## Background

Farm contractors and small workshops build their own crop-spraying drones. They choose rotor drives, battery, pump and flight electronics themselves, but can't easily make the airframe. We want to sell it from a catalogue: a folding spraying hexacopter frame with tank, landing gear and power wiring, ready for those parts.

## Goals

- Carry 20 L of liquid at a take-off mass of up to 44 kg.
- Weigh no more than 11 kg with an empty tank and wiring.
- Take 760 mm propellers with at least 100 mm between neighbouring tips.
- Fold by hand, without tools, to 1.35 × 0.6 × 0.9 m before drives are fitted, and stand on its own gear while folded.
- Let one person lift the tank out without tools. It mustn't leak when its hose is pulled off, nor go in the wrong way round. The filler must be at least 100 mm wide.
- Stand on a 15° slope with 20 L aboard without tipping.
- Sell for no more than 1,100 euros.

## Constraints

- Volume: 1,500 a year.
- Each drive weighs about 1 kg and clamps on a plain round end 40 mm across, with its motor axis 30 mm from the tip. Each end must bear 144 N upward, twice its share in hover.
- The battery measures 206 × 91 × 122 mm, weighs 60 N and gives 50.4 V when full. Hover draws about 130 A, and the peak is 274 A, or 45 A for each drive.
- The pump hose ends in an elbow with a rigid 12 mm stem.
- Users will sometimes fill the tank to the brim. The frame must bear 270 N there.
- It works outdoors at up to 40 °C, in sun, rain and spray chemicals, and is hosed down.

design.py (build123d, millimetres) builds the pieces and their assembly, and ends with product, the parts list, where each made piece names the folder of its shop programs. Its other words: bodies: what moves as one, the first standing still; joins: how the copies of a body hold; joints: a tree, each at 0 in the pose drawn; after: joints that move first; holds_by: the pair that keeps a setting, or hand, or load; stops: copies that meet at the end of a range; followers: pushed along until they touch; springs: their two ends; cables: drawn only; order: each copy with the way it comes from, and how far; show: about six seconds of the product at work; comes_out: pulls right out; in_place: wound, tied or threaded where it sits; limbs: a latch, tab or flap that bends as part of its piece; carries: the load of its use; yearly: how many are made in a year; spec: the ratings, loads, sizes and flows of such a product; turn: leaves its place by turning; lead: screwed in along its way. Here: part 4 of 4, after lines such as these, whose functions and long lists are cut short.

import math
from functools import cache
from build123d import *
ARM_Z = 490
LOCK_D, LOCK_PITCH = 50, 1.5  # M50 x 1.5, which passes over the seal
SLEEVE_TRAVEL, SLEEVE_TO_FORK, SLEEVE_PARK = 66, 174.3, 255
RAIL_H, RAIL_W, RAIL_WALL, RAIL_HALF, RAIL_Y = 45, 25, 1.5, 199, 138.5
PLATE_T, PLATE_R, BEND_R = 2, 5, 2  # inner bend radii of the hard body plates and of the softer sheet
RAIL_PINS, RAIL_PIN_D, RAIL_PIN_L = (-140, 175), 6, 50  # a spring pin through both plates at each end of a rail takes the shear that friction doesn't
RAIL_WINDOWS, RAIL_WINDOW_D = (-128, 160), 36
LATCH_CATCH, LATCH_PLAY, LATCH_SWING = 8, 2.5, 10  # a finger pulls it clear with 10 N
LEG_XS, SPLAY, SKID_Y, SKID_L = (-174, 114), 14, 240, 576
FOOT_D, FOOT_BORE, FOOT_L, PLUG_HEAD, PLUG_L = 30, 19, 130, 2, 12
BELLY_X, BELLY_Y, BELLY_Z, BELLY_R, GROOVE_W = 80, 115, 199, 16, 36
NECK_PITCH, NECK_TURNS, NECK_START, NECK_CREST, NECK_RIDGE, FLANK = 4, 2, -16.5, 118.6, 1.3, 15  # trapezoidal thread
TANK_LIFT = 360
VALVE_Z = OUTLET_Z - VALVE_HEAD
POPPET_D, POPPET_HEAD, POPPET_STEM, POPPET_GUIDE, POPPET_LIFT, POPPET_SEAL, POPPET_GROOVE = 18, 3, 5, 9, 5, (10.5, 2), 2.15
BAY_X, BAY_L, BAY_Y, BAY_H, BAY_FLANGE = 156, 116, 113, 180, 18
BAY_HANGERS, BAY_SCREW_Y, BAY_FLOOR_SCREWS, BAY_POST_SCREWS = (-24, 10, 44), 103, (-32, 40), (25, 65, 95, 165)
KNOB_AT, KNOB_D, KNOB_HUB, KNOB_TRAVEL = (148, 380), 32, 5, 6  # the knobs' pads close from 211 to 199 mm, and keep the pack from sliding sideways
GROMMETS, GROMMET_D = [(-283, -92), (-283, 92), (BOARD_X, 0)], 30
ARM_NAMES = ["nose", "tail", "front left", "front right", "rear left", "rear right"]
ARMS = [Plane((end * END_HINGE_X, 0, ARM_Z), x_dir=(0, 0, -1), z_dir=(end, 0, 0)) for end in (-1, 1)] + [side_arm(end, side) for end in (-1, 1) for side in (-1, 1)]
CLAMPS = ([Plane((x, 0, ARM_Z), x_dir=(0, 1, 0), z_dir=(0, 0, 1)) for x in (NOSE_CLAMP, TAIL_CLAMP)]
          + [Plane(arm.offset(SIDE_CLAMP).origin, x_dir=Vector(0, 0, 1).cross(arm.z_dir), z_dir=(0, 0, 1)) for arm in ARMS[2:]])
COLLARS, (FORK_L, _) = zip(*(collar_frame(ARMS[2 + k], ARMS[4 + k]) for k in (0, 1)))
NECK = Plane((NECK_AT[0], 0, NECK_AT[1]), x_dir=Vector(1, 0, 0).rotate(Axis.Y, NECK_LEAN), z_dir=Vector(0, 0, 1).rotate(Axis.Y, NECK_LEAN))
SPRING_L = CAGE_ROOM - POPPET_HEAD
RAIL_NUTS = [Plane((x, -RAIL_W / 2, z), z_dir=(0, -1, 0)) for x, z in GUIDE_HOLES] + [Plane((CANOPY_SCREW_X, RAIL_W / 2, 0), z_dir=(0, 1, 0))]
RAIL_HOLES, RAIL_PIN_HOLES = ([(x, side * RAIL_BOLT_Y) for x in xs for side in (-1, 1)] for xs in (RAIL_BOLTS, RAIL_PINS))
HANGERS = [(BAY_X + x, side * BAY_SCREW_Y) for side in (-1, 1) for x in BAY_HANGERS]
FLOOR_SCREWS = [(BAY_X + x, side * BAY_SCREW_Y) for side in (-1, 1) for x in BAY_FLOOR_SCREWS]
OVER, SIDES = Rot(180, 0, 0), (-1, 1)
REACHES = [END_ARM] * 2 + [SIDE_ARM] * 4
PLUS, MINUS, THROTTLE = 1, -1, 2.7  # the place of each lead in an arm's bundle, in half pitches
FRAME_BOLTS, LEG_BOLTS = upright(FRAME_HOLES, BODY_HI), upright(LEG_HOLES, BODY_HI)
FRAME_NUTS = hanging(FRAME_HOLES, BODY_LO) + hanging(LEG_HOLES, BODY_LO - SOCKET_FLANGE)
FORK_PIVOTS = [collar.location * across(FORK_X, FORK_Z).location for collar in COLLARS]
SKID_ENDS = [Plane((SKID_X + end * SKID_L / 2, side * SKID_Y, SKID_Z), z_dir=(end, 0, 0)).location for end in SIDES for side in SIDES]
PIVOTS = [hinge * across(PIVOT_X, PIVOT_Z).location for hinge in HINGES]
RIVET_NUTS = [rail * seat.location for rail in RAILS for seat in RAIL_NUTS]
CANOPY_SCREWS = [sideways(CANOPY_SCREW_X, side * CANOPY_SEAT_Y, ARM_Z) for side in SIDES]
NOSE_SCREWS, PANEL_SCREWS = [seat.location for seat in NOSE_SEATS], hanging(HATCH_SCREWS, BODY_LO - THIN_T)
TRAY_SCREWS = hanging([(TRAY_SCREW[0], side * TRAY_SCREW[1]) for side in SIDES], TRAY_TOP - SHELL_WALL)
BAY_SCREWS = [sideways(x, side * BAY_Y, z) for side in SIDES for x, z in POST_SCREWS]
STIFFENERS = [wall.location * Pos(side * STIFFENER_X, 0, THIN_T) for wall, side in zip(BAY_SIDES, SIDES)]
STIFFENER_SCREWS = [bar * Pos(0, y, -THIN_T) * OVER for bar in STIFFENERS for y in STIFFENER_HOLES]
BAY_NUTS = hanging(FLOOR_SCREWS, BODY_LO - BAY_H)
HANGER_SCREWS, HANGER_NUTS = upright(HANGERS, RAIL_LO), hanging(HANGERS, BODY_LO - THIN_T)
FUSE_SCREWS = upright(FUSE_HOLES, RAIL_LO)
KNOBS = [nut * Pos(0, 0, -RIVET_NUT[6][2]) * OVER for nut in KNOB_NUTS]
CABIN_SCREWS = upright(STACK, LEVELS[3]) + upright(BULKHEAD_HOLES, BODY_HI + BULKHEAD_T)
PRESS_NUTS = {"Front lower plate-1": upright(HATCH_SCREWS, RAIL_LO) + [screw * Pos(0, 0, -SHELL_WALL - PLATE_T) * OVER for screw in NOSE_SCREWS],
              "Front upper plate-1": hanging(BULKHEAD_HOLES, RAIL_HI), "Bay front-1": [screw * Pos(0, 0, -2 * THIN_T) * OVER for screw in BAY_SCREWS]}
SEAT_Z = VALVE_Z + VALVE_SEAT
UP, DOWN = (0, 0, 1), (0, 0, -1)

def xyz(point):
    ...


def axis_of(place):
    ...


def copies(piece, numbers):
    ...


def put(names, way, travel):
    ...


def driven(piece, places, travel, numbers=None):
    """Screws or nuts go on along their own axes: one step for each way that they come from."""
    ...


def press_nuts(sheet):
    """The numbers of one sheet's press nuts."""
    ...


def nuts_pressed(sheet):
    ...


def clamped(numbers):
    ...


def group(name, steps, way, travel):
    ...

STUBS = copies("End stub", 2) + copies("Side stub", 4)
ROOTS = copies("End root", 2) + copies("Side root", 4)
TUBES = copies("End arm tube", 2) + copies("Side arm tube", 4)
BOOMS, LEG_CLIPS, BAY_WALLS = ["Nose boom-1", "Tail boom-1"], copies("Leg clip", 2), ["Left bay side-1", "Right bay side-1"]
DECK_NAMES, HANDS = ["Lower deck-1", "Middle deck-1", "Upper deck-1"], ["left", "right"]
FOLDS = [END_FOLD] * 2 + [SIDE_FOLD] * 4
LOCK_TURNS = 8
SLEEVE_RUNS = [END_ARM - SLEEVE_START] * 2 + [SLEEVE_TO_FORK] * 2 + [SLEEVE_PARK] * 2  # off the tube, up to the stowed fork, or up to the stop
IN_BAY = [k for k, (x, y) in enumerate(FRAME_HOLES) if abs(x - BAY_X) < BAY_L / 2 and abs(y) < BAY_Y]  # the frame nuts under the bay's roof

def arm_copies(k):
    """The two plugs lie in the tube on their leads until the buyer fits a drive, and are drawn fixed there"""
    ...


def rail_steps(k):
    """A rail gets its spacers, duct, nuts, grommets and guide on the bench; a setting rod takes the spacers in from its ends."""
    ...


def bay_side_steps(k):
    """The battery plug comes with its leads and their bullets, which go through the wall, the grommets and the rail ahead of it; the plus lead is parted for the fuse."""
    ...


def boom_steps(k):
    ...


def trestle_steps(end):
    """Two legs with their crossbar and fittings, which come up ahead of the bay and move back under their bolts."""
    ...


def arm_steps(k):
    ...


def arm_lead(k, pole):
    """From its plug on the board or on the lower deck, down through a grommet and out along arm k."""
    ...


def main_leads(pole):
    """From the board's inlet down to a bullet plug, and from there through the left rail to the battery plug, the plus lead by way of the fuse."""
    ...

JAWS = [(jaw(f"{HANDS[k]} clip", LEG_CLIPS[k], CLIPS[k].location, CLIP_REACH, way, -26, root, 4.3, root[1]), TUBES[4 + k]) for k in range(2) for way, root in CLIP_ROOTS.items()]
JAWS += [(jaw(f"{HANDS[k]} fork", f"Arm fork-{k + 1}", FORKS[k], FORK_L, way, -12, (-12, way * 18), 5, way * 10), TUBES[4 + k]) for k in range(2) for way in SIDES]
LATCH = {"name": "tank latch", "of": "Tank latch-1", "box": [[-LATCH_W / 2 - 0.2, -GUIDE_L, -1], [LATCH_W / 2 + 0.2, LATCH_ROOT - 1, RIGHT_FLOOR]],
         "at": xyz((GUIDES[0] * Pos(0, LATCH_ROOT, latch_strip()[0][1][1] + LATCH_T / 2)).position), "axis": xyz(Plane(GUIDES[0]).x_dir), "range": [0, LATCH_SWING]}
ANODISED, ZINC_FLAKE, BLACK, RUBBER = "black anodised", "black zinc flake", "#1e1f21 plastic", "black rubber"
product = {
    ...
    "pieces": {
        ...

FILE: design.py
        "End plug": {"bought": "ribbed tube plug 20 x 1", "material": "LDPE", "finish": BLACK},
        **{name: {"bought": f"slit membrane grommet {hole - 6} x {hole} x {sheet}", "material": "rubber EPDM", "finish": RUBBER}
           for name, hole, sheet in (("Grommet", GROMMET_D, PLATE_T), ("Rail grommet", RAIL_WINDOW_D, RAIL_WALL))},
        "Cap vent": {"bought": "umbrella valve 14", "material": "silicone", "finish": "red rubber"},
        "Battery plug": {"bought": "QS10 anti-spark plug with rear cover, 180 A lasting, 300 A peak", "material": "PA6", "finish": BLACK, "grams": 40},
        "Main fuse": {"bought": "class T fuse 300 A, 125 V DC, in a covered block", "material": "PA6", "finish": BLACK, "grams": 120},
        "Board socket": {"bought": "XT60 board socket 60 A", "material": "PA6", "finish": "yellow plastic", "grams": 4},
        **{f"Inlet {half}": {"bought": f"sleeved 8 mm bullet {half} 300 A", "material": "PA6", "finish": BLACK, "grams": 9} for half in ("socket", "plug")},
        "Board plug": {"bought": "XT60 male plug 60 A", "material": "PA6", "finish": "yellow plastic", "grams": 4},
        "Drive plug": {"bought": "XT60 female plug 60 A", "material": "PA6", "finish": BLACK, "grams": 4},
        "Throttle plug": {"bought": "servo plug, 3 poles at 2.54", "material": "PA6", "finish": BLACK, "grams": 0.5},
    },
    "bodies": {
        "frame": ["Front lower plate-1"],
        **{f"{name} arm": arm_copies(k) for k, name in enumerate(ARM_NAMES)},
        **{f"{name} sleeve": [f"Lock sleeve-{k + 1}", f"Sleeve wiper-{k + 1}"] for k, name in enumerate(ARM_NAMES)},
        **{f"{hand} fork": [f"Arm fork-{k + 1}"] for k, hand in enumerate(HANDS)},
        **{f"{hand} knob": [f"Battery knob-{k + 1}", f"Knob pad-{k + 1}", f"Pad cushion-{k + 1}"] for k, hand in enumerate(HANDS)},
        "tank": ["Tank-1", *copies("Tank foot", 4), "Filler tube-1", "Outlet boss-1", "Valve body-1", "Valve seal-1", "Hose cartridge-1", "Strainer-1", "Valve spring-1"],
        "cap": ["Filler cap-1", "Cap gasket-1", "Cap vent-1"],
        "poppet": ["Poppet-1", "Poppet seal-1"],
    },
    "joins": [
        *[[ROOTS[k], TUBES[k], "glue"] for k in range(6)],
        *[[STUBS[k], BOOMS[k], "glue"] for k in range(2)],
        *[[f"Tube pin-{k + 1}", fitting, "glue"] for k, fitting in enumerate(ROOTS + STUBS[:2])],
        *[[f"Arm clamp-{first + k + 1}", shank, "glue"] for first in (0, len(CLAMPS)) for k, shank in enumerate(BOOMS + STUBS[2:])],
        *[[f"Crush spacer-{k + 1}", f"Side rail-{k % 2 + 1}", "glue"] for k in range(len(RAIL_HOLES))],  # a dab, which keeps each in line until its bolt is in
        *[[f"Rail pin-{k + 1}", f"Side rail-{k % 2 + 1}", "press"] for k in range(len(RAIL_PIN_HOLES))],
        *[[f"{piece}-{k + 1}", f"Side rail-{k + 1}", "glue"] for piece in ("Rail duct", "Rail pad") for k in range(2)],
        *[[f"Sleeve stop-{k + 1}", TUBES[4 + k], "press"] for k in range(2)],  # shrunk on
        *[[f"{fitting}-{k + 1}", f"Leg-{k + 1}", "clamp"] for fitting in ("Leg socket", "Tee left half", "Tee right half", "Skid tee") for k in range(4)],
        *[[f"Skid tee-{k + 1}", f"Skid-{k % 2 + 1}", "clamp"] for k in range(4)],
        *[[f"{end}-{k + 1}", f"Skid-{k % 2 + 1}", "press"] for end in ("Foot sleeve", "End plug") for k in range(4)],
        *[[LEG_CLIPS[k], f"Leg-{k + 1}", "clamp"] for k in range(2)],
        *[[f"Arm collar-{k + 1}", TUBES[2 + k], "clamp"] for k in range(2)],
        ["Nose boot-1", "Nose boom-1", "press"],
        *[[f"Tank pad-{k + 1}", ("Front upper plate-1", "Rear upper plate-1")[k // 2], "glue"] for k in range(4)],
        # Self-clinching parts: the sheet flows into their knurl and undercut as they are pressed in
        *[[nut, sheet, "press"] for sheet in PRESS_NUTS for nut in copies("Press nut", press_nuts(sheet))],
        *[[f"Hanger nut-{k + 1}", BAY_WALLS[k // len(BAY_HANGERS)], "press"] for k in range(len(HANGERS))],
        *[[stud, "Bay floor-1", "press"] for stud in copies("Floor stud", len(FLOOR_SCREWS))],
        *[[standoff, "Front upper plate-1", "press"] for standoff in copies("Board standoff", 4)],
        *[[f"Board socket-{k + 1}", "Distribution board-1", "solder"] for k in range(6)],
        *[[f"Board plug-{k + 1}", f"Board socket-{k + 1}", "press"] for k in range(6)],  # held by their sprung contacts
        *[[f"Inlet plug-{k + 1}", f"Inlet socket-{k + 1}", "press"] for k in range(2)],  # held by their sprung contacts; each pair hangs in its soldered lead
        *[[f"Knob pad-{k + 1}", f"Battery knob-{k + 1}", "snap"] for k in range(2)],  # the pad stands still on the pack while the knob turns, and is drawn as one with it
        *[[f"Pad cushion-{k + 1}", f"Knob pad-{k + 1}", "glue"] for k in range(2)],
        *[[f"Knob nut-{k + 1}", BAY_WALLS[k], "crimp"] for k in range(2)],
        *[[strap, "Bay floor-1", "tie"] for strap in copies("Battery strap", 2)],  # each is threaded through two slots and drawn tight
        ["Nose tray-1", "Canopy-1", "glue"],
        ["Cabin seal-1", "Bulkhead-1", "glue"],
        ["Floor seal-1", "Front upper plate-1", "glue"],
        *[[fitting, "Tank-1", "weld"] for fitting in copies("Tank foot", 4) + ["Outlet boss-1", "Filler tube-1"]],
        *[[f"Rivet nut-{k + 1}", f"Side rail-{k // len(RAIL_NUTS) + 1}", "crimp"] for k in range(len(RIVET_NUTS))],
        ["Strainer-1", "Valve body-1", "snap"],
        ["Cap vent-1", "Filler cap-1", "snap"],
        ["Cap gasket-1", "Filler cap-1", "press"],
        ["Hose cartridge-1", "Valve body-1", "press"],
    ],
    "joints": [
        # A sleeve holds its arm open, and the friction washers brake it while it is unlocked. Folded, the side arms are held by clips and forks as well
        *[{"name": f"{name} fold", "type": "hinge", "on": "frame", "moves": f"{name} arm", "at": xyz(PIVOTS[k].position), "axis": xyz(ARMS[k].y_dir), "range": [0, FOLDS[k]],
           "after": {f"{name} lock.slide": SLEEVE_TRAVEL}, "holds_by": [f"Friction washer-{k + 1}", STUBS[k]]} for k, name in enumerate(ARM_NAMES)],
        # A sleeve screws along its thread for the first eight turns, and only then slides freely
        *[{"name": f"{name} lock", "type": "turn-slide", "on": f"{name} arm", "moves": f"{name} sleeve", "at": xyz(ARMS[k].origin), "axis": xyz(ARMS[k].z_dir),
           "range": {"slide": [0, SLEEVE_RUNS[k]], "turn": [0, LOCK_TURNS * 360]}, "comes_out": k < 2,
           "holds_by": [f"Sleeve wiper-{k + 1}", TUBES[k]]} for k, name in enumerate(ARM_NAMES)],
        *[{"name": f"{hand} fork", "type": "hinge", "on": f"front {hand} arm", "moves": f"{hand} fork", "at": xyz(FORK_PIVOTS[k].position), "axis": xyz(-COLLARS[k].y_dir),
           "range": [0, 90], "holds_by": [f"Fork nut-{k + 1}", f"Arm fork-{k + 1}"]} for k, hand in enumerate(HANDS)],
        *[{"name": f"{hand} knob", "type": "screw", "on": "frame", "moves": f"{hand} knob", "at": xyz(KNOBS[k].position), "axis": xyz(axis_of(KNOBS[k])), "pitch": 1,
           "range": [0, KNOB_TRAVEL * 360]} for k, hand in enumerate(HANDS)],
        # Let go, the tank sinks onto its pads; there the latch snaps into its pocket, and keeps it down until a finger pulls the tab
        {"name": "tank lift", "type": "slide", "on": "frame", "moves": "tank", "at": [0, 0, ARM_Z], "axis": [0, 0, 1], "range": [0, TANK_LIFT], "comes_out": True,
         "after": {"tank latch": LATCH_SWING}, "holds_by": "hand"},
        {"name": "cap", "type": "screw", "on": "tank", "moves": "cap", "at": xyz(NECK.origin), "axis": xyz(NECK.z_dir), "pitch": NECK_PITCH, "range": [0, 4 * 360], "comes_out": True},
        {"name": "outlet valve", "type": "slide", "on": "tank", "moves": "poppet", "at": [0, 0, SEAT_Z], "axis": [0, 0, 1], "range": [0, POPPET_LIFT]},
    ],
    "stops": [
        *[{"joint": f"{name} fold", "at": at, "between": [ROOTS[k], STUBS[k]]} for k, name in enumerate(ARM_NAMES) for at in (0, FOLDS[k])],
        *[{"joint": f"{hand} fork", "at": at, "between": [f"Arm fork-{k + 1}", f"Arm collar-{k + 1}"]} for k, hand in enumerate(HANDS) for at in (0, 90)],
        *[{"joint": f"{hand} knob", "at": 0, "between": [f"Battery knob-{k + 1}", f"Knob nut-{k + 1}"]} for k, hand in enumerate(HANDS)],
        *[{"joint": f"{hand} knob", "at": KNOB_TRAVEL * 360, "between": [f"Knob pad-{k + 1}", f"Knob nut-{k + 1}"]} for k, hand in enumerate(HANDS)],
        *[{"joint": f"rear {hand} lock.slide", "at": SLEEVE_PARK, "between": [f"Lock sleeve-{k + 5}", f"Sleeve stop-{k + 1}"]} for k, hand in enumerate(HANDS)],
        {"joint": "tank lift", "at": 0, "between": ["Tank-1", "Tank pad-1"]},
        {"joint": "outlet valve", "at": 0, "between": ["Poppet-1", "Valve body-1"]},
        {"joint": "outlet valve", "at": POPPET_LIFT, "between": ["Poppet-1", "Strainer-1"]},
    ],
    "limbs": [LATCH] + [limb for limb, _ in JAWS],  # each bends all along its length, not at one root
    "followers": [{"joint": limb["name"], "between": [limb["name"], tube], "toward": -1} for limb, tube in JAWS],
    "springs": [{"copy": "Valve spring-1", "from": ["poppet", [0, 0, SEAT_Z + POPPET_HEAD]], "to": ["tank", [0, 0, SEAT_Z + POPPET_HEAD + SPRING_L]]}],
    # One supply: the buyer's 12-cell pack, 44.4 V (50.4 V full), about 130 A in hover and 274 A at peak, from the QS10 plug by two 6 AWG leads and 8 mm bullets to the board's inlet.
    # The pack brings its own cell protection; the plus lead has a 300 A fuse, which carries the peak and blows only on a dead short.
    # Six XT60 outlets, about 21 A each in hover and 45 A at peak, feed the buyer's rotor drives by a 12 AWG pair through each arm.
    # Beside each pair a throttle lead runs from the lower deck, where it plugs into the buyer's flight controller, to the drive.
    # In each rail the leads lie in a plastic duct, and touch no metal. Each bundle wears a braided sleeve through its hinge, and is drawn bare
    "cables": [half for pole in (PLUS, MINUS) for half in main_leads(pole)] + [arm_lead(k, pole) for k in range(6) for pole in (PLUS, MINUS, THROTTLE)],
    "order": [
        {"put": ["Front lower plate-1"]}, *nuts_pressed("Front lower plate-1"),
        *rail_steps(0), *rail_steps(1),
        *group("battery bay", [{"put": ["Bay front-1"]}, *nuts_pressed("Bay front-1"), *bay_side_steps(0), *bay_side_steps(1), *driven("Bay screw, thread lock", BAY_SCREWS, 10),
                               {"group": "bay floor", "steps": [{"put": ["Bay floor-1"]}, put(copies("Floor stud", len(FLOOR_SCREWS)), UP, 12)]},
                               {"put": ["@bay floor"], "path": [[0, 0, 7.5], [130, 0, 0]]}, *driven("Floor nut", BAY_NUTS, 10),
                               *driven("Bay stiffener", STIFFENERS, 15), *driven("Stiffener screw, thread lock", STIFFENER_SCREWS, 10),
                               *group("bay roof", [{"put": ["Rear lower plate-1"]}, put("Main fuse-1", DOWN, 20), *driven("Fuse screw", FUSE_SCREWS, 15)], UP, 20),
                               *driven("Hanger screw, thread lock", HANGER_SCREWS, 12), put("Grommet-4", UP, 15)], DOWN, 20),
        put(copies("Arm clamp", len(CLAMPS)), UP, 40),
        *boom_steps(0), *boom_steps(1),
        put(STUBS[2:], UP, 60),
        put(copies("Arm clamp", range(len(CLAMPS), 2 * len(CLAMPS))), UP, 40),
        *group("cabin floor", [{"put": ["Front upper plate-1"]}, *nuts_pressed("Front upper plate-1"), put(copies("Board standoff", 4), DOWN, 15), put(copies("Grommet", 3), UP, 15)], UP, 60),
        put("Rear upper plate-1", UP, 60), put(copies("Rail pin", len(RAIL_PIN_HOLES)), UP, RAIL_PIN_L + 5),
        *driven("Frame bolt", FRAME_BOLTS, 60), *driven("Leg bolt", LEG_BOLTS, 65),
        *driven("Frame nut", FRAME_NUTS, 12, [k for k in range(len(FRAME_BOLTS)) if k not in IN_BAY]), {"put": copies("Frame nut", IN_BAY), "path": [[0, 0, -15], [BAY_L, 0, 0]]},
        put(copies("Tank pad", 4) + copies("Rail pad", 2), UP, 10),
        *trestle_steps(0), *trestle_steps(1),
        *[{"put": copies("Frame nut", range(len(FRAME_BOLTS) + k, len(FRAME_NUTS), 2)), "path": [[0, 0, -12], [0, side * 60, 0]]} for k, side in enumerate(SIDES)],
        put(copies("Skid", 2), (-1, 0, 0), SKID_L), *clamped([6 * k + screw for k in range(4) for screw in (4, 5)]),
        *driven("Foot sleeve", SKID_ENDS, FOOT_L + 10), *driven("End plug", SKID_ENDS, 20),
        {"put": copies("Battery strap", 2), "in_place": "threaded"},
        *group("board", [{"put": ["Distribution board-1"]}, put(copies("Board socket", 6), UP, 10)], UP, 20),
        *[{"put": halves, "path": [[-way, 0, 0], [0, 0, -60]]} for halves, way in ((["Inlet socket-1", "Inlet plug-2"], 70), (["Inlet plug-1", "Inlet socket-2"], 40))],
        put(copies("Board plug", 6), UP, 15), put(copies("Long pillar", 4), UP, 10),
        put(DECK_NAMES[0], UP, 10), put(copies("Throttle plug", range(6, 12)), UP, 10), put(copies("Short pillar", 4), UP, 10),
        put(DECK_NAMES[1], UP, 10), put(copies("Short pillar", range(4, 8)), UP, 10), put(DECK_NAMES[2], UP, 10),
        *group("bulkhead", [{"put": ["Bulkhead-1"]}, put("Cabin seal-1", (-1, 0, 0), 10)], UP, 20), *driven("Cabin screw, thread lock", CABIN_SCREWS, 10),
        put("Floor seal-1", UP, 15),
        *[step for k in range(6) for step in arm_steps(k)],
        *group("cover", [{"put": ["Canopy-1"]}, put("Nose tray-1", DOWN, 20), *driven("Tray screw", TRAY_SCREWS, 15)], UP, 260),
        put("Accessory panel-1", DOWN, 10), *driven("Panel screw, thread lock", PANEL_SCREWS, 10),
        *driven("Canopy screw, nylon patch", CANOPY_SCREWS, 15), *driven("Nose screw, nylon patch", NOSE_SCREWS, 10),
        *group("tank", [{"put": ["Tank-1"]}, put(copies("Tank foot", 4), DOWN, 20), put("Outlet boss-1", DOWN, 20), put("Filler tube-1", NECK.z_dir, 160),
                        *group("valve", [{"put": ["Valve body-1"]}, put("Hose cartridge-1", DOWN, 15), put("Valve seal-1", UP, 20),
                                         *group("poppet", [{"put": ["Poppet-1"]}, put("Poppet seal-1", DOWN, 10)], UP, 30), put("Valve spring-1", UP, 30), put("Strainer-1", UP, 35)], DOWN, 45),
                        {"group": "cap", "steps": [{"put": ["Filler cap-1"]}, put("Cap gasket-1", -NECK.z_dir, 30), put("Cap vent-1", -NECK.z_dir, 15)]},
                        {**put("@cap", NECK.z_dir, 30), "lead": NECK_PITCH, "at": xyz(NECK.origin)}], UP, TANK_LIFT + 20),
    ],
    "show": [
        {"move": {"tank latch": LATCH_SWING}, "seconds": 0.2},
        {"move": {"tank lift": TANK_LIFT, "cap": 4 * 360}, "seconds": 1},
        {"move": {"tank lift": 0, "cap": 0}, "seconds": 1},
        {"move": {"tank latch": 0}, "seconds": 0.1},
        {"move": {f"{name} lock.{part}": value for name in ARM_NAMES for part, value in (("turn", LOCK_TURNS * 360), ("slide", LOCK_TURNS * LOCK_PITCH))}, "seconds": 0.8},
        {"move": {f"{name} lock.slide": SLEEVE_TRAVEL if k < 4 else SLEEVE_PARK for k, name in enumerate(ARM_NAMES)}, "seconds": 0.4},
        {"move": {f"{ARM_NAMES[k]} fold": FOLDS[k] for k in (0, 1, 4, 5)}, "seconds": 1.5},
        {"move": {f"{ARM_NAMES[k]} fold": FOLDS[k] for k in (2, 3)}, "seconds": 1.5},
        {"move": {f"{hand} fork": 90 for hand in HANDS}, "seconds": 0.7},
    ],
    "carries": [{"on": ["Tank-1"], "newtons": 270}, {"on": ["Bay floor-1"], "newtons": 60}],  # the tank filled past its line to the brim, and the pack
    "spec": {"size": [1980, 1731, 781], "grams": 10900, "volts": 50.4, "use": "vehicle, outdoor, wet",
             "loads": [{"on": TUBES[k], "newtons": 144, "way": UP, "at": xyz(ARMS[k].offset(REACHES[k] - 30).origin)} for k in (0, 2, 5)],  # twice a rotor's thrust in hover
             "flows": [{"of": "water", "bar": 0.06, "in": [0, 0, BELLY_Z + 30], "out": [0, 0, VALVE_Z + 1],
                        "open": {"outlet valve": POPPET_LIFT}, "shut": {"outlet valve": 0}, "bore": 8}]},
}
